Inspection crews, rescue teams and parcel operators need an electric multirotor that carries a useful load, fits in the back of an estate car and can be made ready by one person in a field. It carries parcels underneath and lets them go by remote control, and it gives the pilot a view from its nose. It also powers and controls equipment that the customer hangs beneath it. It is a middle-priced professional machine: cost matters, but so does a long working life. About 200 are built a year.

The customer supplies the batteries: two 6-cell, 22 Ah packs in series, 44.4 V together. Each measures 206 × 91 × 68 mm and weighs 2.6 kg. They must come off quickly.

| Need | Target or limit |
|---|---|
| Payload | 7 kg |
| Mass, without batteries | 7.7 kg |
| Greatest thrust | at least 2 × loaded weight |
| Hover with 5 kg | 30 min |
| Mean power, out with 5 kg and home without it | 1,600 W |
| Folded size, without batteries | 650 × 650 × 620 mm |
| Room for a parcel while standing | 250 mm wide, 300 mm high |
| Level landing at full load | 1.5 m/s, nothing bent |
| Opening and folding | one person, no tools |
| Nose camera | level to straight down |
| Supply for payload equipment | 12 V, 3 A |
| Weather | light rain and dust |

The designer's answer:

**What each corner must lift**

Payload is 7 kg and the packs are 5.2 kg. The aircraft's budget is 7.7 kg, but I size for 8.8 kg because metal tubes and plates will cost about 1.1 kg. That makes 21 kg, or 206 N. With four rotors, each holds 51.5 N in hover.

**Four large rotors, not six**

The folded size limits the arm, so I compare layouts at one arm length, 600 mm from centre to rotor. Four rotors stand 849 mm apart and take 762 mm (30 inch) propellers with 87 mm between tips. Six stand 600 mm apart and take about 533 mm. Disc area falls from 1.82 to 1.34 m², and ideal hover power rises by √(1.82/1.34), or 17 %. Six could survive a lost motor, and four can't. I choose four for the power target, which leaves that risk open. So the aircraft must not fly over people until a self-firing parachute is added, its mass still to be worked out.

The 30 × 9 inch propeller should give 142 N for 4.8 N m at 4,095 rpm, an estimate to be tested. Four give 568 N, 2.8 times the weight.

**Arms that hang down**

If the arms swung sideways, the two on one side, hinged 274 mm apart and over 450 mm long, would lie across each other and need separate levels. Arms that come off would leave loose parts in the field. So each arm folds down by 86° beside the legs.

This sets the leg height. The pivot is 485 mm above the floor and the pod's far edge 451 mm from it, so a folded pod clears the floor by about 34 mm. The blades fold back along the arm.

**A fold joint without play**

Full thrust puts 142 N × 0.412 m = 59 N m on the joint. A locking pin alone would need clearance, and the arm would rattle. Instead the socket butts on a 40 mm ring, and an M40 × 1.5 collar pulls its flange home by hand. Across about 37 mm, the moment loads the collar with 1.6 kN. To preload it as much takes about 0.2 × 1.6 kN × 40 mm, or 13 N m. A 4 mm spring pin is the pivot, and a tab centres the raised arm. Block and socket are 7075.

**Tubes stiff enough for the rotor's hover speed**

Rotor speed goes with the root of thrust: 34 Hz in hover without payload, 41 Hz fully loaded. A 30 × 1 mm stainless tube puts the arm at about 50 Hz, an estimate to be tested. The same tube in aluminium has 0.37 of the stiffness and would ring near 30 Hz. Aluminium with a 3 mm wall comes close in stiffness but weighs as much as the steel.

Roll-wrapped carbon with a 1.5 mm wall would save about 170 g an arm. I choose steel because it can be cross-drilled and pinched in slit clamps without splitting, and I pay in mass. Stress where the tube leaves its socket is 142 N × 342 mm / 639 mm³ = 76 MPa.

**Motor, bearings and heat**

A bought frameless motor of 100 rpm/V gives 0.0955 N m/A. The controller's limit of 53 A therefore gives 5.1 N m against 4.8 needed. Hover at full load takes 1.7 N m against 2.4 rated. Direct drive needs no gearbox. Two 608 bearings carry the shaft. The lower one takes the thrust and the preload: 142 + 40 N, against an axial limit of about 340 N, a quarter of its static rating.

The controller sits under the motor in a milled 6061 pod, with its transistors on a bar in the finned cover. The pad between them is silicone filled with ceramic. In plain silicone, 0.4 mm over 28 × 32 mm would give about 2.2 K/W, so 10 W would cost 22 K. The filled pad conducts 3 W/m K, which gives 0.15 K/W and costs 1.5 K. The controller throttles back when hot, which can bring the aircraft down, so the cooling must be proved by a full-load hover in summer heat.

**Folding blades**

Each blade turns on an 8 mm post between a lower hub and an upper bar, so the post is held at both ends. Its pull is estimated at 1.75 kN. Over the two sides of the eye, 115 mm², that is 15 MPa before bending. The cored neck is worst, at an estimated 34 MPa with bending. The blades are glass-filled nylon with PTFE-lined bushes.

**Two thin plates as one deep frame**

At the hinge block's screws the arm's moment is 66 N m. One 4 mm plate, bent over a 60 mm width, would see about 410 MPa. Two 2 mm plates of 7075, 40 mm apart, carry it as 1.6 kN in each plate, or 260 N for each of six M3 screws. The gap houses the distribution board. The autopilot stands above it and rises through the upper plate into a hole in the battery tray. The packs lie side by side, 206 × 182 mm, on a strapped tray above. The release hangs on a payload plate below, which is 3 mm thick. A hard landing pulls 1.1 kN on it. Half of that, 60 mm from the posts, bends the 100 mm between its slots with 33 N m, or 220 MPa; at 2 mm it would be 495 MPa, about the yield. Four posts pass some 280 N each to the lower plate, about 20 mm from the leg sockets. Over a 50 mm width that is about 170 MPa.

**Legs**

Struts lean out 18.5° to skids 520 mm apart, which opens room for a parcel. Both are 20 × 1 mm 7075 tube. Taking the legs together as a spring of about 200 N/mm, a landing at 1.5 m/s peaks at 1.5 × √(200,000 × 21), or about 3,100 N. That is 15 g for everything on board and, with the weight, 0.82 kN a leg. At the strut's socket, with a lever of 145 mm, it makes about 119 N m / 270 mm³ = 440 MPa, against a yield of about 500. In 6061 the struts would bend. If the feet slide freely, they splay by some 40 mm, which lengthens the lever and makes about 560 MPa. So the landing must be tested on slippery ground too, and the struts given a thicker wall if they bend.

**Leads, compass and camera**

Two 12 AWG leads and a signal lead pass through each open hinge and its tube. The thick ones carry 13 A in loaded hover and 53 A for seconds. Slit seals let them in with their plugs on. The compass stands on a mast that folds, 130 mm above the upper plate but only about 38 mm above the packs. Its heading must be checked at full current, and the mast lengthened if it swings. A bought tilting camera hangs under the upper plate's nose, and the lower plate is cut back to clear it.

**Making 200 a year**

Plates are routed; hinge parts and pods are turned and milled. At 800 pods a year with close bores, I don't pay for a casting die. Blades, lenses, skid tees and end caps repeat enough for simple moulds. Two strut brackets per aircraft are printed. Flat seals and the tray's foam skirt are cut from sheet. Frameless motors, bearings, plugs, heat pads, autopilot, radio, camera and release are bought.

**Assembly and service**

Hinge blocks are dowelled to the lower plate, then the electronics go in. The upper plate closes the frame with its posts already on it. Legs follow, then finished arms, whose plugs are reached through a hatch under the tray. Mast, tray and propellers come last. A pod's cover comes down on a loop of phase lead, so a controller can be unplugged from its motor.

**Check against the brief**

- Payload, 7 kg: met, if the thrust is as estimated. A release rated for 10 kg would limit pull-ups at full load to 1.4 g. Full thrust gives 2.8 g, or 0.19 kN on the release, and a hard landing 1.1 kN, so I choose one that holds 1.7 kN, half as strong again as the landing asks.
- Mass, 7.7 kg: missed, at about 8.8 kg. Steel arm tubes account for 0.7 kg of the excess. Tubes of high-modulus carbon in metal sleeves must replace them, once proved stiff enough; will the buyer accept the rest, with any parachute on top?
- Thrust, 2 × weight: 2.8 by estimate, and about 2.1 when the packs are down to 39 V; to be tested.
- Hover, 30 min with 5 kg: missed. At about 45 A, 22 Ah lasts 29 min to empty, or 23 min with a fifth kept back. Will the buyer accept that or supply packs that hold two fifths more at the same weight and peak current? Those should give 33 min, to be tested.
- Mean power, 1,600 W: narrowly missed, at about 1,640 W by estimate. Carbon tubes save up to 100 W, but each 100 g of any parachute costs about 15 W. Will the buyer accept what is left above 1,600 W?
- Folded size, 650 × 650 × 620 mm: met, at about 510 × 550 × 547 mm with the mast down. Arms hanging 6° short of their stops widen it to about 570 mm.
- Parcel room, 250 × 300 mm: met with the arms raised. There are 308 mm between struts at 300 mm height, and the lower antenna ends at about 340 mm.
- Landing: to be tested. At 15 g and with its own weight, 7 kg pulls 7 × 9.81 × 16, or about 1.1 kN, on a release that holds 1.7 kN. The legs are the doubt: each pries at the lower plate's edge and pulls 0.82 kN × 148 mm / (2 × 18 mm), or about 3.4 kN, on each of its two inner M3 screws. A 6061 post yields at about 3.5 kN, so the legs' posts must become 7075 and these screws class 12.9.
- No tools: not shown. Collars and mast nut turn by hand, but 13 N m is much for a 48 mm collar. It must be measured, and the collar given a lever if hands fall short.
- Quick change of packs: to be tested. They need two plugs and two straps. The straps are 30 mm hook-and-loop and come in the box. Each is in halves that close over the packs, since the autopilot bars the way under the tray; a half is woven through the three slots on its side.
- Camera: met, 90° of tilt, level to straight down.
- 12 V, 3 A: has its own regulator, and two servo plugs control the equipment; to be tested.
- Rain and dust: to be tested. The pods are sealed, but the centre frame is open, so the distribution board is coated once its sockets and leads are soldered on. A foam skirt closes the 20 mm between upper plate and tray round the autopilot, and a 0.5 mm sheet covers the tray's hole above it. The packs lie only 2.5 mm over it, too close for a hood. Two cross slots in the tray also open inside the skirt, under the seam between the packs; no strap uses them, so they are taped shut from below. Spray that blows in between the two plates can still reach the autopilot's lowest 9 mm, where its leads enter. A spray test must show that this does no harm before any aircraft is released.
- Working life and price: not shown. The fatigue of the nylon blades and the bearings' life must be calculated, and the parts costed.

Other weak spots: nothing warns of a loose collar. Each needs a catch in its flutes, so that it can't turn back, and a switch that lets the motors start only when it is screwed home. The catch's spring and seat, and the switch's place, sealing and leads, are still to be worked out. The fold stop won't bear an arm dropped from level, so arms are lowered by hand until a buffer is designed for it. A hard climb takes the rotors through the arm's 50 Hz: the shaking there must be measured, and the arm stiffened if it is too strong.

The model that follows doesn't have the carbon tubes, the parachute, the legs' stronger posts and screws or the collars' catches and switches yet. Two can wait: the carbon tubes, if the buyer accepts the mass and power until then, and the parachute, if the buyer agrees to fly over nobody. Without the stronger posts and screws, the catches and the switches, no aircraft will be released.

design.py (build123d, millimetres) builds the pieces and their assembly, and ends with product, the parts list, where each made piece names the folder of its shop programs. Its other words: bodies: what moves as one, the first standing still; joins: how the copies of a body hold; joints: a tree, each at 0 in the pose drawn; after: joints that move first; holds_by: the pair that keeps a setting, or hand, or load; stops: copies that meet at the end of a range; cables: drawn only; order: each copy with the way it comes from, and how far; show: about six seconds of the product at work; comes_out: pulls right out; carries: the load of its use; yearly: how many are made in a year; spec: the ratings, loads, sizes and flows of such a product; drives: what moves each axis; tools: tool points with their payload; balances: it walks, flies, swims or balances. Part 1 of 3:

FILE: design.py
"""The nose points to +x."""

import functools
import math

from build123d import *


# ---- Axes
WHEELBASE = 1200
ARM_Z = 498
ARM_AZIMUTHS = (45, 135, 225, 315)
CORNERS = ("front left", "rear left", "rear right", "front right")
HANDS = (-1, 1, -1, 1)  # 1 turns anticlockwise, seen from above
MOUTH_R = 188  # where hinge block and arm socket butt
ARM_L = WHEELBASE / 2 - MOUTH_R
PIVOT_X, PIVOT_Z = 6, -13
FOLD_STOP = 86
FOLDS = (86, 81, 80, 84)
BLADE_FOLD, BLADE_FORWARD, BLADE_SPARE = 94, 105, 3
CAMERA_AT, CAMERA_TILT = (156, 0, 489), 60

# ---- Holes for screws
CLEAR = {2.5: 2.9, 3: 3.4, 4: 4.5}
PITCH = {2.5: 0.45, 3: 0.5, 4: 0.7}
TAP_DRILL = {2.5: 2.05, 3: 2.5, 4: 3.3}
TAP_DEPTH, TAP_SPARE = 7, 2
SLIT, CLAMP_PLAY, CORNER_R, EDGE_R = 1.2, 0.1, 3.1, 2
LEAD_IN, TUBE_LEAD_IN = 0.5, 0.8  # chamfers that start one piece in another

# ---- Plate stack
PLATE_T, PAYLOAD_T, PLATE_GAP = 2, 3, 40
POST_D, TRAY_POST_L, PAYLOAD_POST_L = 5, 20, 30
FLOOR_Z, ROOF_Z = ARM_Z - PLATE_GAP / 2, ARM_Z + PLATE_GAP / 2
LOWER_Z, TOP_Z = FLOOR_Z - PLATE_T, ROOF_Z + PLATE_T
TRAY_Z = TOP_Z + TRAY_POST_L
PAYLOAD_Z = LOWER_Z - PAYLOAD_POST_L - PAYLOAD_T
WAIST, WAIST_R = (82, 112), 16
PLATE_FLANK = [(158, 29), (158, 42), (134, 80), (133, 102), (102, 133), WAIST, (-WAIST[0], WAIST[1]), (-102, 133), (-133, 102), (-137, 84)]
UPPER_NOSE, LOWER_NOSE, TAIL = [(158, 18), (150, 19), (150, 28)], [(138, 28)], (-147, 0)
WINDOW = [(96, 32), (127, 32), (127, 53), (116, 60), (96, 45)]
HATCH = [(76, 30), (62, 44), (-62, 44), (-76, 30)]  # a hand reaches the arms' plugs through it
FLOOR_WINDOW_Y, FLOOR_WINDOW = 41, (84, 34, 8)  # air for the distribution board
TIE_SLOT_R, TIE_SLOT = 110, (14, 5)
TRAY_EDGE = [(78, 92), (72, 104), (34, 104), (30, 118), (-30, 118), (-34, 104), (-72, 104), (-78, 92)]
TRAY_TIP, TRAY_HOLE_D = 123, 68
PAD_EDGE, PAD_TIP, PAD_T, PAD_HOLE_D = [(77, 90), (-77, 90)], 120, 2, 7
SKIRT_W, SHEET_D, SHEET_T = 4, 80, 0.5  # skirt and sheet keep rain off the autopilot
STRAP_X, STRAP_YS, STRAP_SLOT = 26, (62, 78, 96), (36, 3.5)
CROSS_SLOT_X, CROSS_SLOT = 65, (20, 5)
TRAY_TAB_HOLE = (17, 112)
PAYLOAD_EDGE = [(108, 40), (64, 76), (-64, 76), (-108, 40)]
PAYLOAD_SLOT_X, PAYLOAD_SLOT = 55, (50, 10)
DECK, DECK_POST = (90, 46), (36, 14)
SPACER_D, SPACER_L = 7, 5

# ---- Arm hinge
TUBE_D, TUBE_WALL = 30, 1
BLOCK_L, BLOCK_WALL, BLOCK_SHOULDER, BLOCK_CONE, BLOCK_FRONT, BLOCK_FILLET = 75, 6, 18, 6, 26, 6.5
BLOCK_CONE_DS = (41, 58)
BLOCK_SCREW_XS, BLOCK_SCREW_Y = (-28, -50, -72), 17
BLOCK_WINDOW_XS, BLOCK_WINDOW = (-39, -61), (16, 26, 3.5)
DOWEL_D, DOWEL_L, DOWEL_PLAY, BLOCK_DOWELS = 3, 6, 0.1, [(-39, BLOCK_SCREW_Y), (-61, -BLOCK_SCREW_Y)]  # they aim the arm
RING_D, RING_PITCH, RING_THREAD_L, RING_RELIEF_D, RING_BORE = 40, 1.5, 13, 37.6, 32
LUG_W, LUG_R, LUG_SLOPE, LUG_RELIEF_R = 14, 4.9, 5, 3  # as a stop it bears 100 N on the hanging pod; the arm is lowered by hand
TAB_W, TAB_L, NOTCH_DEPTH = 8, 4, 4.3
PIVOT_D, PIVOT_L, PIVOT_WALL, PIVOT_GRIP, PIVOT_SLIT = 4, 22, 0.8, 0.04, 0.6  # a spring pin, drawn as fitted; its friction keeps a hanging arm from swinging
PIVOT_SEAT_D, PIVOT_SEAT_Y = 6, 11.5
FLANGE_D, FLANGE_L, NECK_D, SOCKET_L, SOCKET_BORE, TUBE_START = 38.2, 18, 33, 70, 24, 16
FORK_PLAY, FORK_DEPTH, EAR_R, BOND, TUBE_BOND = 0.1, 11, 5.8, 0.1, 0.2
COLLAR_D, COLLAR_L, COLLAR_LIP, COLLAR_BORE, COLLAR_THREAD_L, COLLAR_RELIEF = 48, 40, 6, 38.4, 17, (40.6, 3.15)
FLUTES, FLUTE_R, FLUTE_DEPTH = 24, 3, 1
COLLAR_PLAY, SEAL_CORD, SEAL_GROOVE = 0.2, 1.5, (35.5, 2.15)
STOP_D, STOP_L, STOP_EAR, STOP_SCREW_Z, STOP_SCREW_XS = 36, 17, (12, 25), -21, (4.5, 12.5)
STOP_X = SOCKET_L - STOP_L
CROSS_PIN_D, CROSS_PIN_X = 3, 61
LEAD_CLAMP_T, LEAD_CLAMP_GRIP, LEADS = 3, 0.6, [(4.5, 4.5, 4), (-4.5, 4.5, 4), (0, 8.5, 2.5)]  # y, z and diameter of each lead
COLLAR_X = STOP_X - COLLAR_L
COLLAR_TRAVEL = STOP_X - COLLAR_LIP - FLANGE_L

# ---- Motor pod: origin where the rotor axis crosses the tube's axis
POD_R, POD_WALL, POD_TOP, POD_BOTTOM, POD_DECK, POD_NECK = 45.5, 2.5, 16, -8, 3, (-58, 19)
SNOUT_X, SNOUT_D, SNOUT_FLOOR, SNOUT_FILLET, NECK_BLEND_R = -101, 36, -61, 5.5, 30
SNOUT_EAR, SNOUT_EAR_X, SNOUT_EAR_L = (48, 16), -82, 22
SNOUT_SCREW_XS, SNOUT_SCREW_Y, SNOUT_SEAT_Z = (-87.5, -76.5), 20, 7
SNOUT_WINDOW_XS, SNOUT_WINDOW, SNOUT_PIN_X = (-90, -70), (16, 4.5), -80
SAW_D, SLIT_END_X, SLIT_ROOT = 40, -77, 13
LEAD_WAY, LEAD_WAY_Z, LEAD_SEAT, LEAD_SEAL_T, POD_LEADS = (21, 10), 2, (25, 14), 3, [(5.5, 4), (-5.5, 4), (0, 2.5)]  # the arm's plug passes the way; y and diameter of each lead
PHASE_X, PHASE_PITCH, PHASE_LEAD_D, PHASE_WAY, PHASE_SEAT, PHASE_SEAL_T = 35.5, 6.5, 3, (22, 9.5), (25.5, 12.5), 2  # the motor's plug passes the way
SEAL_GRIP, SEAL_SLIT = 0.8, 0.4
COVER_SCREW_R, COVER_SCREW_ANGLES, BOSS_R = 39.5, (35, 102, 258, 325), 3.5
GASKET_T, GASKET_GAP, LAND_D, LAND_HOLE_D = 0.5, 0.4, 5, 5.2  # the screws seat on lands, which set the gaskets' squeeze
COVER_Z = POD_BOTTOM - GASKET_GAP
COVER_FLANGE, COVER_H, COVER_R, COVER_CHORD, COVER_FLOOR, COVER_INSET, COVER_CHAMFER = 2.5, 8.5, 43, -30, 1.5, 0.5, 1.5
COVER_NOTCH_D, COVER_SEAT = 6.5, 4
COVER_WALL, COVER_RIB = 2, 7
FIN_HEIGHTS, FIN_PITCH, FIN_T, FIN_L = (2, 4, 6, 4, 2), 6, 1.8, 36
HEAT_BAR_X, HEAT_BAR, HEAT_PAD_T = 6, (28, 32), 0.5  # under all six transistors
ESC_PLAY, ESC_T, ESC_SCREW, ESC_TAP, ESC_HOLE_D = 1, 1.6, 21.5, 4, 2.7
ESC_SUPPLY_PADS, ESC_SUPPLY_HOLE_D, ESC_SIGNAL_PAD = [(-17, 0), (-24.7, 0)], 3.75, (-41, 0)  # plus, then minus
MR60, MR60_X, MR60_LIFT, MR60_PIN_X, MR60_PIN_D = (12, 21, 8.4), 31, 2.8, 34, 3
ESC_TOP = POD_BOTTOM + ESC_T
LENS_X, LENS, LENS_H, LENS_WALL, LENS_SCREW_Y, LENS_WELL_D, LENS_DRAFT = -41, (20, 52), 15, 1.8, 20.5, 6.2, 1.5
LENS_RIBS, LENS_RIB_PITCH, LAMP_WINDOW = 5, 7, (13, 28, 3.5)
LENS_GASKET_T, LENS_GAP = 2, 1.6  # thick enough for a moulded rim
LENS_Z = COVER_Z - COVER_FLANGE - LENS_GAP

# ---- Motor: 8120 outer rotor, 36 slots, 42 poles
BELL_D, BELL_BOTTOM, BELL_SEAM, BELL_TOP, BELL_CHAMFER = 88.6, 17.5, 45, 50, 1.2
YOKE_BORE, MAGNET_BORE, POLES, MAGNET_W = 85.4, 81.8, 42, 5
STATOR_D, STATOR_BORE, STATOR_Z, STATOR_H, SLOTS, STATOR_FLAT = 81, 54, 22, 20, 36, 26
STATOR_TOP = STATOR_Z + STATOR_H
CAP_T, CAP_HUB_D, CAP_ROOM_D, CAP_HUB_Z, CAP_SPIGOT_L, CAP_BOND = 2, 38, 82, 43, 2.8, 0.04
VENTS, VENT_H, VENT_CUTTER_D, VENT_DEPTH = 12, 2, 25, 5
BASE_D, PILOT_D, PILOT_L, BASE_PCD, BASE_GROOVE = 58, 28, 2, 40, (27, 47, 24)
BEARING_BORE, BEARING_D, BEARING_W, BEARING_RACE_D, BEARING_SHOULDER_D = 8, 22, 7, 12.5, 19.5  # 608-2RS
BASE_POCKET, BASE_RIB = (28, 46, 19), 8
BEARING_SEAT_D, JOURNAL_D = 22.02, 7.99  # the outer rings are set in retaining compound, which holds when the base is hot
BEARING_ZS = (POD_TOP - PILOT_L, STATOR_TOP - BEARING_W)
SHAFT_SEAT_D, SHAFT_HEAD_D, SHAFT_HEAD_H, SHAFT_PRESS, SHAFT_TAP = 12, 16, 2, 0.04, 8
END_WASHER_D, END_WASHER_T = 11.5, 1.5
PRELOAD_D, PRELOAD_BORE, PRELOAD_GAP = 12, 7.95, 0.6  # a split wave washer that clings to the shaft, drawn as the ring that it fills
SHAFT_SHOULDER_Z = STATOR_TOP + PRELOAD_GAP

# ---- Propeller: 30 x 9 inch; at 4095 rpm it lifts 142 N and takes 4.8 N m
PROP_D, PROP_PITCH, PROP_PCD = 762, 229, 31
HUB_D, HUB_T, HUB_W, HUB_POST_D, BLADE_X, BAR_POST_X, HUB_PAD_X, HUB_TAP, HUB_RECESS = 40, 4, 20, 8, 40, 24.5, 30, 9.5, 2.4
BLADE_Z, ROOT_R, ROOT_T, CUFF_L, BLEND_L = 64, 11, 10, 12, 38
CUFF_POCKETS, CUFF_POCKET_W, CUFF_POCKET_Z, CUFF_POCKET_DRAFT = [((5, 6.4), (27, 5)), ((9, 0), (34, 1)), ((5, -6.4), (25, -4))], 2, 0.5, 2  # they core the cuff from below
BUSH_D, BUSH_L, BUSH_PLAY = 10, 8, 0.06
WASHER_D, WASHER_BORE, WASHER_T = 18, 8.3, 1
WAVE_T, WAVE_D, WAVE_GAP = 0.5, 16, 0.9  # form A, 1.6 high when free: it presses over the stack's scatter of 0.3 each way, and is drawn flat
SEAT_Z = BLADE_Z - ROOT_T / 2 - WASHER_T
BAR_Z = BLADE_Z + ROOT_T / 2 + WASHER_T + WAVE_GAP
BAR_W, BAR_T, BAR_EYE_D, BAR_BLEND_R, BAR_RIB_W, BAR_RIB_H, BAR_CHAMFER, SINK_D = 16, 4, 20, 12, 13, 1.2, 0.5, 9
BLADE_L, TRAILING_T = PROP_D / 2 - BLADE_X, 0.8
BLADE_STEP, TIP_R, ROOT_LAND, ROOT_DRAFT, ROOT_CHAMFER, BLEND_END = 26, 7, 2.4, 0.1, 1.2, 0.35
LEADING_EDGE = (10, 15.5, 22, 24.6, 24.8, 23.8, 22.5, 21, 19.3, 17.5, 15.5, 13.3, 11, 8.5)
TRAILING_EDGE = (10, 15.5, 25, 29, 28.5, 26.5, 24.2, 22, 19.7, 17.5, 15.5, 13.3, 11, 8.5)
BLADE_THICKNESS = (7.5, 6.3, 5.2, 4.6, 4.4, 4.2, 4, 3.8, 3.5, 3.2, 2.9, 2.6, 2.2, 1.8)
TWIST_SHARE = (0, 0.5, 0.9, *[1] * 11)
BLADE_ROWS = [(BLADE_L - BLADE_STEP * (len(TWIST_SHARE) - 1 - i), *row) for i, row in enumerate(zip(LEADING_EDGE, TRAILING_EDGE, BLADE_THICKNESS, TWIST_SHARE))]
CAMBER = 0.09  # of the chord, to which the pitch is measured

# ---- Landing gear
LEG_D, LEG_LEAN, STRUT_X = 20, 18.5, 57
LEG_WALL = 1
SKID_Y, SKID_L, FOOT_D, FOOT_L, FOOT_GRIP, END_CAP_D, END_CAP_T = 260, 506, 30, 100, 0.6, 24, 2
END_PLUG_L, END_BARB_ZS, END_BARB = 10, (-3, -6), 0.2
SKID_Z = FOOT_D / 2
LEG_SPAN = (LOWER_Z - SKID_Z) / math.cos(math.radians(LEG_LEAN))
LEG_TOP_Y = SKID_Y - LEG_SPAN * math.sin(math.radians(LEG_LEAN))
LEG_SOCKET_D, LEG_SOCKET_L, LEG_SOCKET_FLOOR, LEG_EAR, LEG_PINCH = 24, 30, 6, (11, 19), (15, 24)
LEG_FLANGE, LEG_FLANGE_T, LEG_SEAT_T, LEG_SEAT_D, LEG_POST = (41, -18, 5), 6.5, 4, 6.5, (16, 107.5)
TEE_D, TEE_L, TEE_NECK_D, TEE_H, TEE_FLOOR, TEE_SLIT = 26, 38, 25, 42, 12, (2, 16)
TEE_EAR_X, TEE_EAR_Z, TEE_EAR_R, TEE_EAR_W, TEE_BOLT_Z, TEE_BOSS, TEE_HEAD_SEAT, SKID_PIN_D = 15.5, 36, 4.5, 10, 19, (8, 26), (6.2, 12), 2
STRUT_L = LEG_SPAN - LEG_SOCKET_FLOOR - TEE_FLOOR
BRACKET_D, BRACKET_L, BRACKET_T, GLUE_PORT_Z, GLUE_PORT_D = 26, 38, 3, -19, 2.5
BRACKET_TAB = [(11, -2), (33, 3), (41, 0), (50, -13), (49, -28), (28, -31), (22, -28), (11, -30)]
BRACKET_HOLES = [(34, -2), (22, -21), (44, -24)]

# ---- Mast and electronics
MAST_AT, MAST_D, MAST_FOOT, MAST_SCREW_R = (128 - MOUTH_R, -7), 4, (20, 3), 7.5
MAST_NUT, MAST_NUT_Z, MAST_NUT_BAND = (13, 7, 18), 6, 8
STEM_D, STEM_PITCH, STEM_RELIEF, STEM_THREAD_Z, NUT_THREAD_L = 10, 1, 2, 11, 7
COLLET_D, COLLET_Z, COLLET_TOP, COLLET_ANGLE, COLLET_PLAY = 8.4, 16, 20, 15, 0.04
MAST_PIN_D, MAST_PIN_L, MAST_PIN_PLAY, MAST_PIN_Z, MAST_SLOT_Z, MAST_FOLD = 2, 8, 0.02, 8, 5.5, 95
PUCK_Z, PUCK_D, PUCK_H, PUCK_SEAT, PUCK_RIM_Z, PUCK_LEAD_X = 650, 60, 14, (28, 2, 8, 8), 8.5, -18
PUCK_SCREW_R, PUCK_SCREW_ANGLES, PUCK_TAP, SEAT_PIN_Z = 10.5, (0, 110, 250), 5, -5  # the screws fit one way only, with the compass to the nose
CASE_SCREW_R, CASE_SCREW_ANGLES = 23, (30, 120, 210, 300)
MAST_L = PUCK_Z - PUCK_SEAT[1] - TOP_Z - MAST_PIN_Z  # from the hinge pin
MAST_NUT_TURN = 360 * (COLLET_TOP + MAST_D - MAST_NUT_Z) / STEM_PITCH
SUPPLY_VOLTS, MOTOR_AMPS = 44.4, 53  # the most that a controller lets its motor draw
PDB, PDB_T, PDB_SOCKET = (96, 116), 2, (40, 30)
PDB_HOLE_D, BATTERY_HOLE_D, BATTERY_LEAD_D, XT60_PIN_D, XT60_PIN_X = 3.2, 5.5, 8, 2.7, 32.6
PDB_Z = FLOOR_Z + SPACER_L
PDB_TOP = PDB_Z + PDB_T
PDB_BATTERY_PAD, PDB_OUTLETS = (-24, 7), {"payload": (40, 50), "autopilot": (42, 0), "servos": (40, -50)}
DECK_Z = PDB_TOP + TRAY_POST_L
TAPE, TAPE_T = (60, 36), 2
PILOT_BOX, PILOT_CORE, PILOT_CORE_X = (86, 42, 16), (40, 40, 17), 4
PILOT_Z = DECK_Z + PLATE_T + TAPE_T
RADIO, RADIO_AT = (51, 41, 13), (10, -84)
XT60, XT60_PITCH, PLUG_GRIP, PLUG_NOSE, XT30, QS8, QS8_PITCH = (16, 16, 8.4), 7.2, 9, 7.5, (14, 10, 5.2), (38, 26, 13), 13
BATTERY_PLUG_AT, PAYLOAD_PLUG_AT, SIGNAL_PLUG, SIGNAL_PLUGS_AT = (-122, 22), (94, 2), (16, 9, 6), [(-36, -40), (34, -46)]
ANTENNA_AT, ANTENNA_LS, ANTENNA_LEAN, ANTENNA_STUD = (140 - MOUTH_R, -36), (115, 135), 8, (6, 9)
ANGLE_T, ANGLE_W, ANGLE_BACK, ANGLE_REACH, ANGLE_H, ANGLE_HOLE_Z, ANGLE_HOLE_D = 2, 16, 7, 18, 21, 14, 6.4
CAMERA_SCREWS = [(x, y) for x in (130, 144) for y in (-13, 13)]
RELEASE, RELEASE_PIN_Z, RELEASE_PIN_D, RELEASE_STROKE, RELEASE_SCREW = (36, 26, 30), -42, 5, 12, (13, 8)

BASE = (Align.CENTER, Align.CENTER, Align.MIN)
HANG = (Align.CENTER, Align.CENTER, Align.MAX)


# ---- Patterns
def four(x, y):
    return [(x, y), (-x, y), (-x, -y), (x, -y)]


def both_sides(points, *middle):
    return [*points, *middle, *[(x, -y) for x, y in reversed(points)]]


def polar(r, angle):
    return (r * math.cos(math.radians(angle)), r * math.sin(math.radians(angle)))


def from_hinge(azimuth, x, y):
    """Where a point of a hinge block lies in the plan."""
    return tuple(Vector(MOUTH_R + x, y).rotate(Axis.Z, azimuth))[:2]


BLOCK_SCREWS = [(x, side * BLOCK_SCREW_Y) for x in BLOCK_SCREW_XS for side in (1, -1)]
HINGE_SCREWS = [from_hinge(a, *p) for a in ARM_AZIMUTHS for p in BLOCK_SCREWS]
HINGE_DOWELS = [from_hinge(a, *p) for a in ARM_AZIMUTHS for p in BLOCK_DOWELS]
SHARED_SCREW = from_hinge(ARM_AZIMUTHS[0], BLOCK_SCREW_XS[-1], BLOCK_SCREW_Y)  # holds both hinge block and leg socket
LEG_POSTS = four(STRUT_X + LEG_POST[0], LEG_POST[1]) + four(STRUT_X - LEG_POST[0], LEG_POST[1]) + four(2 * STRUT_X - SHARED_SCREW[0], SHARED_SCREW[1])
END_POSTS = both_sides([(149, 38), (127, 70), (-136, 40)])
MAIN_POSTS = LEG_POSTS + END_POSTS
TRAY_POSTS = four(61, 52) + [(0, 70), (0, -70), (108, 0), (-108, 0)]
PAYLOAD_POSTS = four(55, 68) + four(98, 22)
MAST_X, MAST_Y = from_hinge(ARM_AZIMUTHS[3], *MAST_AT)
FOOT_SCREWS = [polar(s * MAST_SCREW_R, ARM_AZIMUTHS[3]) for s in (1, -1)]
MAST_SCREWS = [(MAST_X + x, MAST_Y + y) for x, y in FOOT_SCREWS]
PUCK_SCREWS = [polar(PUCK_SCREW_R, a) for a in PUCK_SCREW_ANGLES]
COVER_SCREWS = [polar(COVER_SCREW_R, a) for a in COVER_SCREW_ANGLES]
LENS_SCREWS = [(LENS_X, LENS_SCREW_Y), (LENS_X, -LENS_SCREW_Y)]
BASE_SCREWS = [polar(BASE_PCD / 2, a) for a in range(45, 360, 90)]
PROP_SCREWS = [polar(PROP_PCD / 2, a) for a in range(45, 360, 90)]
PHASE_YS = [s * PHASE_PITCH for s in (1, 0, -1)]
PHASE_PINS = [(MR60_PIN_X, y) for y in PHASE_YS]
VENT_CENTRES = [polar(BELL_D / 2 - VENT_DEPTH + VENT_CUTTER_D / 2, 360 * i / VENTS) for i in range(VENTS)]
HUB_POSTS = [(side * x, 0) for x in (BLADE_X, BAR_POST_X) for side in (1, -1)]
SNOUT_SCREWS = [(x, side * SNOUT_SCREW_Y) for x in SNOUT_SCREW_XS for side in (1, -1)]
LEG_SCREWS = both_sides([(LEG_POST[1] - LEG_TOP_Y, LEG_POST[0]), (SHARED_SCREW[1] - LEG_TOP_Y, SHARED_SCREW[0] - STRUT_X)])
LEG_TILT = Rot(0, -LEG_LEAN, 0)  # in the leg socket +x points outboard


# ---- Features that many pieces share
def rounded(points, radius):
    with BuildSketch() as sketch:
        Polygon(*points, align=None)
        fillet(sketch.vertices(), radius)
    return sketch.sketch


def sharp(sketch):
    """The corners of a sketch at which its edges don't run on smoothly."""
    ways = lambda v: [e % end for e in sketch.edges() for end in (0, 1) if (e @ end - Vector(v)).length < 1e-4]
    return [v for v in sketch.vertices() if len(w := ways(v)) == 2 and w[0].cross(w[1]).length > 0.02]


def half_section(points, plane=Plane.XZ):
    """The half section of a round piece, to be revolved."""
    with BuildSketch(plane) as sketch:
        Polygon(*points, align=None)
    return sketch.sketch


def bore(places, d, depth):
    """Round holes that start at each place and run along its -z."""
    with Locations(*places):
        Cylinder(d / 2, depth, align=HANG, mode=Mode.SUBTRACT)


def lead_in(places, d, size=LEAD_IN):
    """A chamfer at the mouth of each bore."""
    with Locations(*places):
        Cone(d / 2 - size, d / 2 + size, 2 * size, align=HANG, mode=Mode.SUBTRACT)


def tapped(places, d, depth=TAP_DEPTH):
    bore(places, d, depth)
    bore(places, TAP_DRILL[d], depth + TAP_SPARE)


def on_top(points, z):
    return [Pos(x, y, z) for x, y in points]


def underneath(points, z):
    return [Pos(x, y, z) * Rot(180, 0, 0) for x, y in points]


def tube(outside, inside, length):
    with BuildPart() as piece:
        with BuildSketch():
            Circle(outside / 2)
            Circle(inside / 2, mode=Mode.SUBTRACT)
        extrude(amount=length)
    return piece.part


def main_plate(nose):
    with BuildSketch() as plan:
        Polygon(*both_sides(nose + PLATE_FLANK, TAIL), align=None)
        fillet([v for v in plan.vertices() if math.dist((abs(v.X), abs(v.Y)), WAIST) < 0.01], WAIST_R)
        fillet(sharp(plan), 2.5)
        for sx, sy in four(1, 1):
            add(rounded([(sx * x, sy * y) for x, y in WINDOW][::sx * sy], 3), mode=Mode.SUBTRACT)
        with Locations(*HINGE_SCREWS, *MAIN_POSTS):
            Circle(CLEAR[3] / 2, mode=Mode.SUBTRACT)
    return plan.sketch


def make_upper_plate():
    with BuildPart() as plate:
        with BuildSketch():
            add(main_plate(UPPER_NOSE))
            add(rounded(both_sides(HATCH), 6), mode=Mode.SUBTRACT)
            with PolarLocations(TIE_SLOT_R, 4, ARM_AZIMUTHS[0]):
                SlotOverall(*TIE_SLOT, mode=Mode.SUBTRACT)
        extrude(amount=PLATE_T)
        bore(on_top(TRAY_POSTS + CAMERA_SCREWS, PLATE_T), CLEAR[3], PLATE_T)
        bore(on_top(MAST_SCREWS, PLATE_T), CLEAR[2.5], PLATE_T)
    return plate.part


def make_lower_plate():
    with BuildPart() as plate:
        with BuildSketch():
            add(main_plate(LOWER_NOSE))
            with Locations((0, FLOOR_WINDOW_Y), (0, -FLOOR_WINDOW_Y)):
                RectangleRounded(*FLOOR_WINDOW, mode=Mode.SUBTRACT)
        extrude(amount=PLATE_T)
        bore(on_top(HINGE_DOWELS, PLATE_T), DOWEL_D + DOWEL_PLAY, PLATE_T)
        bore(on_top(PAYLOAD_POSTS + four(*DECK_POST), PLATE_T), CLEAR[3], PLATE_T)
        bore(on_top([from_hinge(ARM_AZIMUTHS[2], *ANTENNA_AT)], PLATE_T), ANGLE_HOLE_D, PLATE_T)
    return plate.part


def tray_plan(edge, tip, strap_ys):
    with BuildSketch() as plan:
        add(rounded([(tip, 0), *both_sides(edge, (-tip, 0))], 3))
        Circle(TRAY_HOLE_D / 2, mode=Mode.SUBTRACT)
        with Locations(*[p for y in strap_ys for p in four(STRAP_X, y)]):
            SlotOverall(*STRAP_SLOT, mode=Mode.SUBTRACT)
        with Locations((CROSS_SLOT_X, 0), (-CROSS_SLOT_X, 0)):
            SlotOverall(*CROSS_SLOT, rotation=90, mode=Mode.SUBTRACT)
    return plan.sketch


def make_battery_tray():
    with BuildPart() as tray:
        extrude(tray_plan(TRAY_EDGE, TRAY_TIP, STRAP_YS), PLATE_T)
        bore(on_top(TRAY_POSTS + four(*TRAY_TAB_HOLE), PLATE_T), CLEAR[3], PLATE_T)
    return tray.part


def make_tray_pad():
    with BuildPart() as pad:
        extrude(tray_plan(PAD_EDGE, PAD_TIP, STRAP_YS[:2]), PAD_T)
        bore(on_top(TRAY_POSTS, PAD_T), PAD_HOLE_D, PAD_T)
    return pad.part


def make_tray_sheet():
    """Covers the tray's hole, over the autopilot."""
    with BuildPart() as sheet:
        Cylinder(SHEET_D / 2, SHEET_T, align=BASE)
    return sheet.part


def make_rain_skirt():
    """Stands round the hatch and closes the gap between upper plate and tray."""
    with BuildPart() as skirt:
        with BuildSketch():
            add(rounded(both_sides(HATCH), 6))
            offset(amount=SKIRT_W)
            add(rounded(both_sides(HATCH), 6), mode=Mode.SUBTRACT)
        extrude(amount=TRAY_POST_L)
    return skirt.part


def make_payload_plate():
    with BuildPart() as plate:
        with BuildSketch():
            add(rounded(both_sides(PAYLOAD_EDGE), 6))
            with Locations((PAYLOAD_SLOT_X, 0), (-PAYLOAD_SLOT_X, 0)):
                SlotOverall(*PAYLOAD_SLOT, rotation=90, mode=Mode.SUBTRACT)
        extrude(amount=PAYLOAD_T)
        bore(on_top(PAYLOAD_POSTS + four(*RELEASE_SCREW), PAYLOAD_T), CLEAR[3], PAYLOAD_T)
    return plate.part


def make_autopilot_deck():
    with BuildPart() as deck:
        with BuildSketch():
            RectangleRounded(*DECK, 5)
        extrude(amount=PLATE_T)
        bore(on_top(four(*DECK_POST), PLATE_T), CLEAR[3], PLATE_T)
    return deck.part


def make_damping_pad():
    with BuildPart() as pad:
        with BuildSketch():
            RectangleRounded(*TAPE, 3)
        extrude(amount=TAPE_T)
    return pad.part


def post(length):
    with BuildPart() as piece:
        Cylinder(POST_D / 2, length, align=BASE)
        tapped([Pos(0, 0, length), Rot(180, 0, 0)], 3)
    return piece.part


def make_main_post():
    return post(PLATE_GAP)


def make_payload_post():
    return post(PAYLOAD_POST_L)


def make_tray_post():
    return post(TRAY_POST_L)


def make_board_spacer():
    return tube(SPACER_D, CLEAR[3], SPACER_L)


# ---- Arm hinge: x runs out along the raised arm from the butting faces
def lug_relief():
    """What is cut from the lug: its nose is round, and its sloping underside stops the folded arm."""
    reach = PIVOT_X + LUG_R
    with BuildSketch(Plane.XZ) as sketch:
        with BuildLine():
            nose = CenterArc((PIVOT_X, PIVOT_Z), LUG_R, 90, LUG_SLOPE - 180)
            slope = PolarLine(nose @ 1, PIVOT_X + 1, 180 + LUG_SLOPE)
            relief = JernArc(slope @ 1, slope % 1, LUG_RELIEF_R, 90)
            Polyline(relief @ 1, (2 * reach, (relief @ 1).Y), (2 * reach, (nose @ 0).Y), nose @ 0)
        make_face()
    return sketch.sketch


def make_hinge_block():
    half, reach, (small, large) = PLATE_GAP / 2, PIVOT_X + LUG_R, BLOCK_CONE_DS
    with BuildPart() as block:
        with BuildSketch(Plane.YZ.offset(-BLOCK_L)):
            Rectangle(PLATE_GAP, PLATE_GAP)
        extrude(amount=BLOCK_L - BLOCK_SHOULDER)
        revolve(half_section([(-BLOCK_SHOULDER, small / 2), (-BLOCK_SHOULDER, large / 2), (-BLOCK_SHOULDER - BLOCK_CONE, large / 2)], Plane.XY), Axis.X, mode=Mode.SUBTRACT)
        revolve(half_section([(reach, 0), (reach, FLANGE_D / 2), (0, FLANGE_D / 2), (-1, RING_D / 2), (-RING_THREAD_L, RING_D / 2), (-RING_THREAD_L, RING_RELIEF_D / 2), (-BLOCK_SHOULDER, RING_RELIEF_D / 2),
                              (-BLOCK_SHOULDER, 0)], Plane.XY), Axis.X)
        # the mouth is cut back to leave the pivot lug and the centring tab
        with BuildSketch(Plane.YZ):
            Circle(RING_D)
            with Locations((0, -half)):
                Rectangle(LUG_W, RING_D, mode=Mode.SUBTRACT)
            with Locations((0, half)):
                Rectangle(TAB_W, half, mode=Mode.SUBTRACT)
        extrude(amount=reach, mode=Mode.SUBTRACT)
        with Locations((TAB_L, 0, half)):
            Box(reach, RING_D, RING_D, align=(Align.MIN, Align.CENTER, Align.CENTER), mode=Mode.SUBTRACT)
        # cable way, with a flat floor over the lug
        with BuildSketch(Plane.YZ.offset(reach)) as way:
            Circle(RING_BORE / 2)
            with Locations((0, PIVOT_Z + LUG_R - half)):
                Rectangle(RING_D, RING_D, mode=Mode.SUBTRACT)
            fillet([v for v in way.vertices() if v.Y < PIVOT_Z / 2], 5.5)
        extrude(amount=-reach - BLOCK_FRONT - BLOCK_FILLET, mode=Mode.SUBTRACT)
        extrude(lug_relief(), half, both=True, mode=Mode.SUBTRACT)
        bore([Pos(PIVOT_X, half, PIVOT_Z) * Rot(-90, 0, 0)], PIVOT_D, PLATE_GAP)
        lead_in([Pos(PIVOT_X, LUG_W / 2, PIVOT_Z) * Rot(-90, 0, 0)], PIVOT_D)
        # two side walls, each with two windows
        with BuildSketch():
            with Locations((-BLOCK_FRONT - BLOCK_L / 2, 0)):
                RectangleRounded(BLOCK_L, PLATE_GAP - 2 * BLOCK_WALL, BLOCK_FILLET)
        extrude(amount=PLATE_GAP, both=True, mode=Mode.SUBTRACT)
        with BuildSketch(Plane.XZ):
            with Locations(*[(x, 0) for x in BLOCK_WINDOW_XS]):
                RectangleRounded(*BLOCK_WINDOW)
        extrude(amount=PLATE_GAP, both=True, mode=Mode.SUBTRACT)
        tapped(on_top(BLOCK_SCREWS, half) + underneath(BLOCK_SCREWS, -half), 3)
        bore(underneath(BLOCK_DOWELS, -half), DOWEL_D, DOWEL_L - PLATE_T)
        bore(underneath(BLOCK_DOWELS, -half), DOWEL_D - 0.2, DOWEL_L - PLATE_T + 1)
    return block.part


def make_arm_socket():
    seat = (TUBE_D + TUBE_BOND) / 2
    with BuildPart() as socket:
        revolve(half_section([(0, SOCKET_BORE / 2), (0, FLANGE_D / 2 - 0.3), (0.3, FLANGE_D / 2), (FLANGE_L, FLANGE_D / 2), (FLANGE_L, NECK_D / 2), (SOCKET_L - 0.5, NECK_D / 2), (SOCKET_L, NECK_D / 2 - 0.5),
                              (SOCKET_L, seat + 0.3), (SOCKET_L - 0.3, seat), (TUBE_START, seat), (TUBE_START, SOCKET_BORE / 2)], Plane.XY), Axis.X)
        # fork for the lug, notch for the tab
        for width, depth, side in ((LUG_W, FORK_DEPTH, -1), (TAB_W, NOTCH_DEPTH, 1)):
            y = width / 2 + FORK_PLAY
            with BuildSketch():
                Polygon(*both_sides([(depth, y), (LEAD_IN, y), (0, y + LEAD_IN)]), align=None)
            extrude(amount=FLANGE_D, dir=(0, 0, side), mode=Mode.SUBTRACT)
        # the ears are rounded to swing past the ring
        with BuildSketch(Plane.XZ):
            with Locations((EAR_R, PIVOT_Z)):
                Rectangle(2 * EAR_R, 2 * EAR_R, align=Align.MAX)
                Circle(EAR_R, mode=Mode.SUBTRACT)
        extrude(amount=FLANGE_D, both=True, mode=Mode.SUBTRACT)
        pivot = Pos(PIVOT_X, PIVOT_SEAT_Y, PIVOT_Z) * Rot(-90, 0, 0)
        bore([pivot * Pos(0, 0, FLANGE_D)], PIVOT_SEAT_D, FLANGE_D)
        bore([pivot], PIVOT_D, FLANGE_D)
        lead_in([pivot], PIVOT_D)
        bore([Pos(CROSS_PIN_X, FLANGE_D / 2, 0) * Rot(-90, 0, 0)], CROSS_PIN_D + 0.1, FLANGE_D)
    return socket.part


def make_lock_collar():
    """A union nut, M40 x 1.5: its lip pulls the socket's flange against the hinge block."""
    r, lip, groove = COLLAR_D / 2, (NECK_D + COLLAR_PLAY) / 2, COLLAR_L - COLLAR_LIP / 2
    with BuildPart() as collar:
        revolve(half_section([(0, RING_D / 2 + 0.3), (0, r - 1.2), (1.2, r), (COLLAR_L - 2, r), (COLLAR_L, r - 2), (COLLAR_L, lip), (COLLAR_L - COLLAR_LIP, lip), (COLLAR_L - COLLAR_LIP, COLLAR_BORE / 2),
                              (COLLAR_THREAD_L, COLLAR_BORE / 2), (COLLAR_THREAD_L, RING_D / 2), (0.3, RING_D / 2)], Plane.XY), Axis.X)
        with Locations(Pos(COLLAR_THREAD_L + COLLAR_RELIEF[1] / 2, 0, 0) * Rot(0, 90, 0)):
            Cylinder(COLLAR_RELIEF[0] / 2, COLLAR_RELIEF[1], mode=Mode.SUBTRACT)
        with Locations(Pos(groove, 0, 0) * Rot(0, 90, 0)):
            Cylinder(SEAL_GROOVE[0] / 2, SEAL_GROOVE[1], mode=Mode.SUBTRACT)
        with BuildSketch(Plane.YZ):
            with PolarLocations(r - FLUTE_DEPTH + FLUTE_R, FLUTES):
                Circle(FLUTE_R)
        extrude(amount=COLLAR_L, mode=Mode.SUBTRACT)
    return collar.part


def make_stop_ring():
    """Clamps on the tail of the socket, holds the cross pin and keeps the collar captive."""
    width, drop = STOP_EAR
    with BuildPart() as ring:
        with BuildSketch(Plane.YZ) as section:
            Circle(STOP_D / 2)
            Rectangle(width, drop, align=(Align.CENTER, Align.MAX))
            fillet(section.vertices().group_by(Axis.Y)[0], EDGE_R)
            fillet(sharp(section), CORNER_R)
            Circle((NECK_D + CLAMP_PLAY) / 2, mode=Mode.SUBTRACT)
            Rectangle(SLIT, drop, align=(Align.CENTER, Align.MAX), mode=Mode.SUBTRACT)
        extrude(amount=STOP_L)
        lead_in([Rot(0, -90, 0)], NECK_D + CLAMP_PLAY)
        screws = [Pos(x, width / 2, STOP_SCREW_Z) * Rot(-90, 0, 0) for x in STOP_SCREW_XS]
        bore(screws, 3, width)
        bore(screws, CLEAR[3], width / 2)
        bore([p * Pos(0, 0, 4) for p in screws], 6, 5)
        bore([Pos(CROSS_PIN_X - STOP_X, STOP_D / 2, 0) * Rot(-90, 0, 0)], CROSS_PIN_D, STOP_D)
    return ring.part


def make_lead_clamp():
    """A rubber bush in the socket that grips the leads beside the hinge. Each lead is laid in through a slit."""
    with BuildPart() as clamp:
        with BuildSketch():
            Circle((SOCKET_BORE + LEAD_CLAMP_GRIP) / 2)
            for y, z, d in LEADS:
                with Locations(Pos(-z, y) * Rot(0, 0, math.degrees(math.atan2(y, -z)))):
                    Circle(d / 2, mode=Mode.SUBTRACT)
                    Rectangle(SOCKET_BORE, SEAL_SLIT, align=(Align.MIN, Align.CENTER), mode=Mode.SUBTRACT)
        extrude(amount=LEAD_CLAMP_T)
    return clamp.part


def make_arm_tube():
    with BuildPart() as arm:
        with BuildSketch(Plane.YZ.offset(TUBE_START)):
            Circle(TUBE_D / 2)
            Circle(TUBE_D / 2 - TUBE_WALL, mode=Mode.SUBTRACT)
        extrude(amount=ARM_L + SNOUT_FLOOR - TUBE_START)
        bore([Pos(CROSS_PIN_X, TUBE_D / 2, 0) * Rot(-90, 0, 0)], CROSS_PIN_D + 0.1, TUBE_D)
        bore(underneath([(ARM_L + SNOUT_PIN_X, 0)], -TUBE_D / 2), 3.1, TUBE_D / 2)
    return arm.part


# ---- Motor pod
def teardrop(inset=0.0):
    with BuildSketch() as plan:
        x, y = POD_NECK
        angle = math.degrees(math.atan2(y, x) - math.acos(POD_R / math.hypot(x, y)))
        with BuildLine():
            rim = CenterArc((0, 0), POD_R, -angle, 2 * angle)
            Polyline(rim @ 1, (x, y), (x, -y), rim @ 0)
        make_face()
        if inset:
            offset(amount=-inset, kind=Kind.INTERSECTION)
    return plan.sketch


def pod_room():
    with BuildSketch() as room:
        add(teardrop(POD_WALL))
        with Locations(*[polar(COVER_SCREW_R + BOSS_R / 2, a) for a in COVER_SCREW_ANGLES], *both_sides([(LENS_X - 1, LENS_SCREW_Y + BOSS_R / 2)])):
            Circle(1.5 * BOSS_R, mode=Mode.SUBTRACT)
        fillet(sharp(room), CORNER_R)
    return room.sketch


def make_pod_housing():
    snout_l = POD_NECK[0] - SNOUT_X
    with BuildPart() as pod:
        # tube clamp with an ear on each side
        with BuildSketch(Plane.YZ.offset(SNOUT_X)) as section:
            Circle(SNOUT_D / 2)
            Rectangle(*SNOUT_EAR)
            fillet([v for v in section.vertices() if 1 < abs(v.Y) and abs(v.X) < SNOUT_D / 2], SNOUT_FILLET)
        extrude(amount=snout_l)
        with BuildSketch(Plane.XY.offset(POD_BOTTOM)):
            with Locations((POD_NECK[0], 0)):
                Rectangle(4 * POD_R, 4 * POD_R, align=(Align.MIN, Align.CENTER))
        extrude(amount=POD_TOP - POD_BOTTOM)
        # in plan, the round body runs into the clamp with a blend
        with BuildSketch() as plan:
            add(teardrop())
            with Locations((SNOUT_X, 0)):
                Rectangle(2 * snout_l, 2 * POD_NECK[1])
            fillet([v for v in plan.vertices() if abs(v.X - POD_NECK[0]) < 0.01], NECK_BLEND_R)
            with Locations((SNOUT_EAR_X, 0)):
                RectangleRounded(SNOUT_EAR_L, SNOUT_EAR[0] + 0.2, 1.5)
            fillet([v for v in sharp(plan) if v.X > SNOUT_X], CORNER_R)
        extrude(amount=SNOUT_D, both=True, mode=Mode.INTERSECT)
        mouth = Pos(SNOUT_X, 0, 0) * Rot(0, -90, 0)
        bore([mouth], TUBE_D + CLAMP_PLAY, SNOUT_FLOOR - SNOUT_X)
        lead_in([mouth], TUBE_D + CLAMP_PLAY, TUBE_LEAD_IN)
        for oval, depth in ((LEAD_WAY, -SNOUT_FLOOR), (LEAD_SEAT, LEAD_SEAL_T)):
            with BuildSketch(Plane.YZ.offset(SNOUT_FLOOR)):
                with Locations((0, LEAD_WAY_Z)):
                    SlotOverall(*oval)
            extrude(amount=depth, mode=Mode.SUBTRACT)
        with BuildSketch():
            with Locations(*[(x, 0) for x in SNOUT_WINDOW_XS]):
                SlotOverall(*SNOUT_WINDOW, rotation=90)
        extrude(amount=SNOUT_D, both=True, mode=Mode.SUBTRACT)
        with BuildSketch():
            with Locations(*[(SLIT_END_X - SAW_D, s * (SLIT_ROOT + SAW_D / 2)) for s in (1, -1)]):
                SlotCenterToCenter(2 * SAW_D, SAW_D)
        extrude(amount=SLIT / 2, both=True, mode=Mode.SUBTRACT)
        bore(on_top(SNOUT_SCREWS, SNOUT_D), 3, 2 * SNOUT_D)
        bore(on_top(SNOUT_SCREWS, SNOUT_D), CLEAR[3], SNOUT_D)
        bore(on_top(SNOUT_SCREWS, SNOUT_D), 6, SNOUT_D - SNOUT_SEAT_Z)
        bore(underneath([(SNOUT_PIN_X, 0)], -SNOUT_D / 2), 3, SNOUT_D / 2)
        # room for the speed controller, under the motor deck
        extrude(Pos(0, 0, POD_BOTTOM) * pod_room(), POD_TOP - POD_DECK - POD_BOTTOM, dir=(0, 0, 1), mode=Mode.SUBTRACT)
        bore([Pos(0, 0, POD_TOP)], PILOT_D, POD_DECK)
        bore(on_top(BASE_SCREWS, POD_TOP), CLEAR[4], POD_DECK)
        for oval, depth in ((PHASE_WAY, POD_DECK), (PHASE_SEAT, PHASE_SEAL_T)):
            with BuildSketch(Plane.XY.offset(POD_TOP - POD_DECK)):
                with Locations((PHASE_X, 0)):
                    SlotOverall(*oval, rotation=90)
            extrude(amount=depth, mode=Mode.SUBTRACT)
        tapped(underneath(COVER_SCREWS + LENS_SCREWS, POD_BOTTOM), 3)
    return pod.part


def make_pod_gasket():
    with BuildPart() as gasket:
        with BuildSketch():
            add(teardrop(COVER_INSET))
            add(pod_room(), mode=Mode.SUBTRACT)
        extrude(amount=GASKET_T)
        bore(on_top(COVER_SCREWS + LENS_SCREWS, GASKET_T), LAND_HOLE_D, GASKET_T)
    return gasket.part


def make_lens_gasket():
    with BuildPart() as gasket:
        with BuildSketch():
            with Locations((LENS_X, 0)):
                SlotOverall(*LENS[::-1], rotation=90)
                RectangleRounded(*LAMP_WINDOW, mode=Mode.SUBTRACT)
        extrude(amount=LENS_GASKET_T)
        bore(on_top(LENS_SCREWS, LENS_GASKET_T), LAND_HOLE_D, LENS_GASKET_T)
    return gasket.part


def slit_seal(seat, thickness, leads):
    """An oval with a row of holes. It opens along its slit to take leads that have their plug on, and its seat squeezes it shut."""
    with BuildPart() as seal:
        with BuildSketch():
            SlotOverall(*[size + SEAL_GRIP for size in seat], rotation=90)
            for y, d in leads:
                with Locations((0, y)):
                    Circle(d / 2, mode=Mode.SUBTRACT)
            with Locations((0, min(leads)[0])):
                Rectangle(SEAL_SLIT, seat[0], align=(Align.CENTER, Align.MIN), mode=Mode.SUBTRACT)
        extrude(amount=thickness)
    return seal.part


def make_lead_seal():
    return slit_seal(LEAD_SEAT, LEAD_SEAL_T, POD_LEADS)


def make_phase_seal():
    return slit_seal(PHASE_SEAT, PHASE_SEAL_T, [(y, PHASE_LEAD_D) for y in PHASE_YS])

def make_pod_cover():
    """Closes the pod and cools the speed controller. Its joint face is z = 0."""
    with BuildPart() as cover:
        extrude(teardrop(COVER_INSET), -COVER_FLANGE)
        with BuildSketch():
            Circle(COVER_R)
            with Locations((COVER_CHORD - COVER_R, 0)):
                Rectangle(2 * COVER_R, 2 * COVER_R, mode=Mode.SUBTRACT)
        extrude(amount=-COVER_H)
        chamfer(cover.edges().group_by(Axis.Z)[0], COVER_CHAMFER)
        for i, height in enumerate(FIN_HEIGHTS):
            with Locations(((i - len(FIN_HEIGHTS) // 2) * FIN_PITCH, 0, -COVER_H)):
                Box(FIN_T, FIN_L, height, align=HANG)
        with BuildSketch(Plane.XY.offset(-COVER_SEAT)):
            for angle in COVER_SCREW_ANGLES:
                with Locations(Rot(0, 0, angle) * Pos(COVER_SCREW_R + COVER_NOTCH_D, 0)):
                    SlotCenterToCenter(2 * COVER_NOTCH_D, COVER_NOTCH_D)
        extrude(amount=-COVER_H, mode=Mode.SUBTRACT)
        with Locations(*COVER_SCREWS, *LENS_SCREWS, *four(ESC_SCREW, ESC_SCREW)):
            Cylinder(LAND_D / 2, GASKET_GAP, align=BASE)
        with Locations(*on_top(LENS_SCREWS, -COVER_FLANGE)):
            Cylinder(LAND_D / 2, LENS_GAP, align=HANG)
        bore(on_top(COVER_SCREWS + LENS_SCREWS, GASKET_GAP), CLEAR[3], COVER_H)
        # inside: a bar under the transistors, and ribs that carry the board and lead its heat to the rim
        with BuildSketch() as wells:
            Circle(COVER_R - COVER_WALL)
            with Locations((COVER_CHORD + COVER_WALL - COVER_R, 0)):
                Rectangle(2 * COVER_R, 2 * COVER_R, mode=Mode.SUBTRACT)
            with Locations((HEAT_BAR_X, 0)):
                Rectangle(*HEAT_BAR, mode=Mode.SUBTRACT)
            for angle in (45, -45):
                Rectangle(2 * COVER_R, COVER_RIB, rotation=angle, mode=Mode.SUBTRACT)
            with Locations(*COVER_SCREWS):
                Circle(COVER_NOTCH_D / 2 + COVER_WALL, mode=Mode.SUBTRACT)
            offset(amount=-CORNER_R)
            offset(amount=CORNER_R)
        extrude(amount=COVER_FLOOR - COVER_H, mode=Mode.SUBTRACT)
        with BuildSketch():
            with Locations((LENS_X, 0)):
                RectangleRounded(*LAMP_WINDOW)
        extrude(amount=-COVER_FLANGE, mode=Mode.SUBTRACT)
        tapped(on_top(four(ESC_SCREW, ESC_SCREW), GASKET_GAP), 2.5, ESC_TAP)
    return cover.part


def make_heat_pad():
    with BuildPart() as pad:
        with BuildSketch():
            RectangleRounded(*HEAT_BAR, 2)
        extrude(amount=HEAT_PAD_T)
    return pad.part


def make_speed_controller():
    with BuildPart() as board:
        with BuildSketch():
            add(pod_room())
            offset(amount=-ESC_PLAY)
        extrude(amount=ESC_T)
        bore(on_top(four(ESC_SCREW, ESC_SCREW), ESC_T), ESC_HOLE_D, ESC_T)
        bore(on_top(ESC_SUPPLY_PADS, ESC_T), ESC_SUPPLY_HOLE_D, ESC_T)
        bore(on_top(PHASE_PINS, ESC_T), MR60_PIN_D, ESC_T)
    return board.part


def make_lamp_lens():
    """A ribbed cup with a screw well at each end. Its rim is z = 0."""
    (width, length), wells = LENS, [(0, LENS_SCREW_Y), (0, -LENS_SCREW_Y)]
    lean = math.tan(math.radians(LENS_DRAFT))
    with BuildPart() as lens:
        with BuildSketch():
            SlotOverall(length, width, rotation=90)
        extrude(amount=-LENS_H, taper=LENS_DRAFT)
        fillet(lens.edges().group_by(Axis.Z)[0], 1)
        with BuildSketch():
            SlotOverall(length - 2 * LENS_WALL, width - 2 * LENS_WALL, rotation=90)
        extrude(amount=LENS_WALL - LENS_H, taper=LENS_DRAFT, mode=Mode.SUBTRACT)
        with Locations(*wells):
            Cone(LENS_WELL_D / 2 + LENS_WALL - 0.4, LENS_WELL_D / 2 + LENS_WALL - 0.4 - (LENS_H - 1.2) * lean / 2, LENS_H - 1.2, align=HANG)
        with Locations(*on_top(wells, -COVER_FLANGE)):
            Cone(LENS_WELL_D / 2 + LENS_H * lean / 2, LENS_WELL_D / 2, LENS_H, align=HANG, mode=Mode.SUBTRACT)
        bore(on_top(wells, 0), CLEAR[3], COVER_FLANGE)
        with Locations(*[Pos(0, (i - LENS_RIBS // 2) * LENS_RIB_PITCH, -LENS_H) * Rot(0, 90, 0) for i in range(LENS_RIBS)]):
            Cylinder(0.7, width, mode=Mode.SUBTRACT)
    return lens.part


# ---- Motor
def make_motor_base():
    low, seat, hub, pilot = BEARING_ZS[0], BEARING_SEAT_D / 2, (STATOR_BORE - 0.06) / 2, (PILOT_D - 0.05) / 2
    with BuildPart() as base:
        revolve(half_section([(seat + 0.3, low), (pilot - 0.3, low), (pilot, low + 0.3), (pilot, POD_TOP), (BASE_D / 2, POD_TOP), (BASE_D / 2, STATOR_Z), (hub, STATOR_Z), (hub, STATOR_TOP - 0.5), (hub - 0.5, STATOR_TOP),
                              (seat + 0.3, STATOR_TOP), (seat, STATOR_TOP - 0.3), (seat, BEARING_ZS[1]), (BEARING_SHOULDER_D / 2, BEARING_ZS[1]), (BEARING_SHOULDER_D / 2, low + BEARING_W), (seat, low + BEARING_W), (seat, low + 0.3)]), Axis.Z)
        with Locations((STATOR_FLAT + 5, 0, STATOR_Z)):  # the flat keys the stator
            Box(10, STATOR_BORE, STATOR_H, align=BASE, mode=Mode.SUBTRACT)
        with BuildSketch(Plane.XY.offset(STATOR_TOP)):  # lightening groove between bearing tube and stator seat
            Circle(BASE_GROOVE[1] / 2)
            Circle(BASE_GROOVE[0] / 2, mode=Mode.SUBTRACT)
        extrude(amount=BASE_GROOVE[2] - STATOR_TOP, mode=Mode.SUBTRACT)
        with BuildSketch(Plane.XY.offset(BASE_GROOVE[2])) as pockets:  # and pockets in its floor, between the screws
            Circle(BASE_POCKET[1] / 2)
            Circle(BASE_POCKET[0] / 2, mode=Mode.SUBTRACT)
            for angle in (45, -45):
                Rectangle(BASE_D, BASE_RIB, rotation=angle, mode=Mode.SUBTRACT)
            fillet(sharp(pockets), CORNER_R)
        extrude(amount=BASE_POCKET[2] - BASE_GROOVE[2], mode=Mode.SUBTRACT)
        bore(underneath(BASE_SCREWS, POD_TOP), 4, BASE_GROOVE[2] - POD_TOP)
    return base.part


def make_bell_cap():
    """Its spigot is bonded in the magnet ring. The vents in its rim fling out the air that rises through the stator."""
    r, spigot, low = BELL_D / 2, (YOKE_BORE - CAP_BOND) / 2, BELL_SEAM - CAP_SPIGOT_L
    with BuildPart() as cap:
        revolve(half_section([(SHAFT_SEAT_D / 2, CAP_HUB_Z), (CAP_HUB_D / 2, CAP_HUB_Z), (CAP_HUB_D / 2, BELL_TOP - CAP_T), (CAP_ROOM_D / 2, BELL_TOP - CAP_T), (CAP_ROOM_D / 2, low), (spigot - 0.3, low), (spigot, low + 0.3),
                              (spigot, BELL_SEAM), (r, BELL_SEAM), (r, BELL_TOP - BELL_CHAMFER), (r - BELL_CHAMFER, BELL_TOP), (SHAFT_SEAT_D / 2 + 0.5, BELL_TOP), (SHAFT_SEAT_D / 2, BELL_TOP - 0.5)]), Axis.Z)
        bore(on_top(PROP_SCREWS, BELL_TOP), 3, BELL_TOP - CAP_HUB_Z)
        bore(on_top(VENT_CENTRES, BELL_TOP - CAP_T), VENT_CUTTER_D, VENT_H)
    return cap.part


def make_rotor_shaft():
    """It slides into both bearings. The end washer carries the thrust to the lower one, and a wave washer under the shoulder preloads both."""
    end, r, seat, head = BEARING_ZS[0], JOURNAL_D / 2, (SHAFT_SEAT_D + SHAFT_PRESS) / 2, (SHAFT_HEAD_D - 0.05) / 2
    with BuildPart() as shaft:
        revolve(half_section([(0, end), (r - 0.4, end), (r, end + 0.4), (r, SHAFT_SHOULDER_Z), (seat - 0.4, SHAFT_SHOULDER_Z), (seat, SHAFT_SHOULDER_Z + 0.4), (seat, BELL_TOP), (head, BELL_TOP), (head, BELL_TOP + SHAFT_HEAD_H - 0.4),
                              (head - 0.4, BELL_TOP + SHAFT_HEAD_H), (0, BELL_TOP + SHAFT_HEAD_H)]), Axis.Z)
        tapped(underneath([(0, 0)], end), 4, SHAFT_TAP)
    return shaft.part


def make_end_washer():
    return tube(END_WASHER_D, CLEAR[4], END_WASHER_T)


def make_stator():
    with BuildPart() as stator:
        with BuildSketch(Plane.XY.offset(STATOR_Z)):
            Circle(STATOR_BORE / 2 + 3)
            Circle(STATOR_BORE / 2, mode=Mode.SUBTRACT)
            with Locations((STATOR_FLAT + 1.03, 0)):
                Rectangle(2, 16)
            with PolarLocations(STATOR_D / 2 - 6.1, SLOTS):
                Rectangle(12, 2.4)
            with PolarLocations(STATOR_D / 2 - 0.6, SLOTS):
                Rectangle(1, 5.4)
        extrude(amount=STATOR_H)
        with Locations((0, 0, STATOR_Z + STATOR_H / 2)):
            with PolarLocations(STATOR_D / 2 - 5.8, SLOTS):
                Box(8, 4.8, STATOR_H + 6)
    return stator.part


def make_magnet_ring():
    with BuildPart() as ring:
        with BuildSketch(Plane.XY.offset(BELL_BOTTOM)):
            Circle(BELL_D / 2)
            Circle(YOKE_BORE / 2, mode=Mode.SUBTRACT)
        extrude(amount=BELL_SEAM - BELL_BOTTOM)
        with BuildSketch(Plane.XY.offset(STATOR_Z)):
            with PolarLocations(MAGNET_BORE / 2 + 1, POLES):
                Rectangle(2, MAGNET_W)
        extrude(amount=STATOR_H)
    return ring.part


# ---- Propeller
def make_propeller_hub():
    with BuildPart() as hub:
        with BuildSketch(Plane.XY.offset(BELL_TOP)) as plan:
            Circle(HUB_D / 2)
            SlotCenterToCenter(2 * BLADE_X, HUB_W)
            fillet([v for v in plan.vertices() if abs(v.X) < HUB_D / 2 and abs(v.Y) > 1], 6)
        extrude(amount=HUB_T)
        with BuildSketch(Plane.XY.offset(BELL_TOP)):
            with Locations(*[(s * (BLADE_X + HUB_PAD_X) / 2, 0) for s in (1, -1)]):
                SlotCenterToCenter(BLADE_X - HUB_PAD_X, HUB_W)
        extrude(amount=SEAT_Z - BELL_TOP)
        with Locations(*on_top(HUB_POSTS, SEAT_Z)):
            Cylinder(HUB_POST_D / 2, BAR_Z - SEAT_Z, align=BASE)
        chamfer(hub.edges().group_by(Axis.Z)[-1], LEAD_IN)
        tapped(on_top(HUB_POSTS, BAR_Z), 4, HUB_TAP)
        bore(underneath([(0, 0)], BELL_TOP), SHAFT_HEAD_D, HUB_RECESS)
        bore(on_top(PROP_SCREWS, BELL_TOP + HUB_T), CLEAR[3], HUB_T)
    return hub.part


def make_propeller_bar():
    with BuildPart() as bar:
        with BuildSketch() as plan:
            Rectangle(2 * BLADE_X, BAR_W)
            with Locations((BLADE_X, 0), (-BLADE_X, 0)):
                Circle(BAR_EYE_D / 2)
            fillet(sharp(plan), BAR_BLEND_R)
        extrude(amount=BAR_T - BAR_RIB_H)
        with BuildSketch():
            SlotCenterToCenter(2 * BLADE_X, BAR_RIB_W)
        extrude(amount=BAR_T)
        chamfer(bar.edges().group_by(Axis.Z)[-1], BAR_CHAMFER)
        with Locations((BLADE_X, 0, BAR_T), (-BLADE_X, 0, BAR_T)):
            CounterSinkHole(CLEAR[4] / 2, SINK_D / 2, counter_sink_angle=90)
        bore(on_top([(BAR_POST_X, 0), (-BAR_POST_X, 0)], BAR_T), CLEAR[4], BAR_T)
    return bar.part


def make_blade_washer():
    return tube(WASHER_D, WASHER_BORE, WASHER_T)


def blade_line(row, share, side=0):
    """A point of a blade section: share of the chord from the leading edge, on the upper (1) or lower (-1) face or midway."""
    x, lead, trail, thick, twist = row
    chord, slope = lead + trail, twist * PROP_PITCH / (2 * math.pi * max(x + BLADE_X, 100))
    y = lead - chord * share
    fullness = 2.6 * math.sqrt(share) * (1 - share)
    half = (thick - TRAILING_T * 0.6) / 2 * fullness + TRAILING_T / 2 * math.sqrt(share)
    return Vector(x, y, y * slope + twist * CAMBER * chord * 4 * share * (1 - share) + side * half)
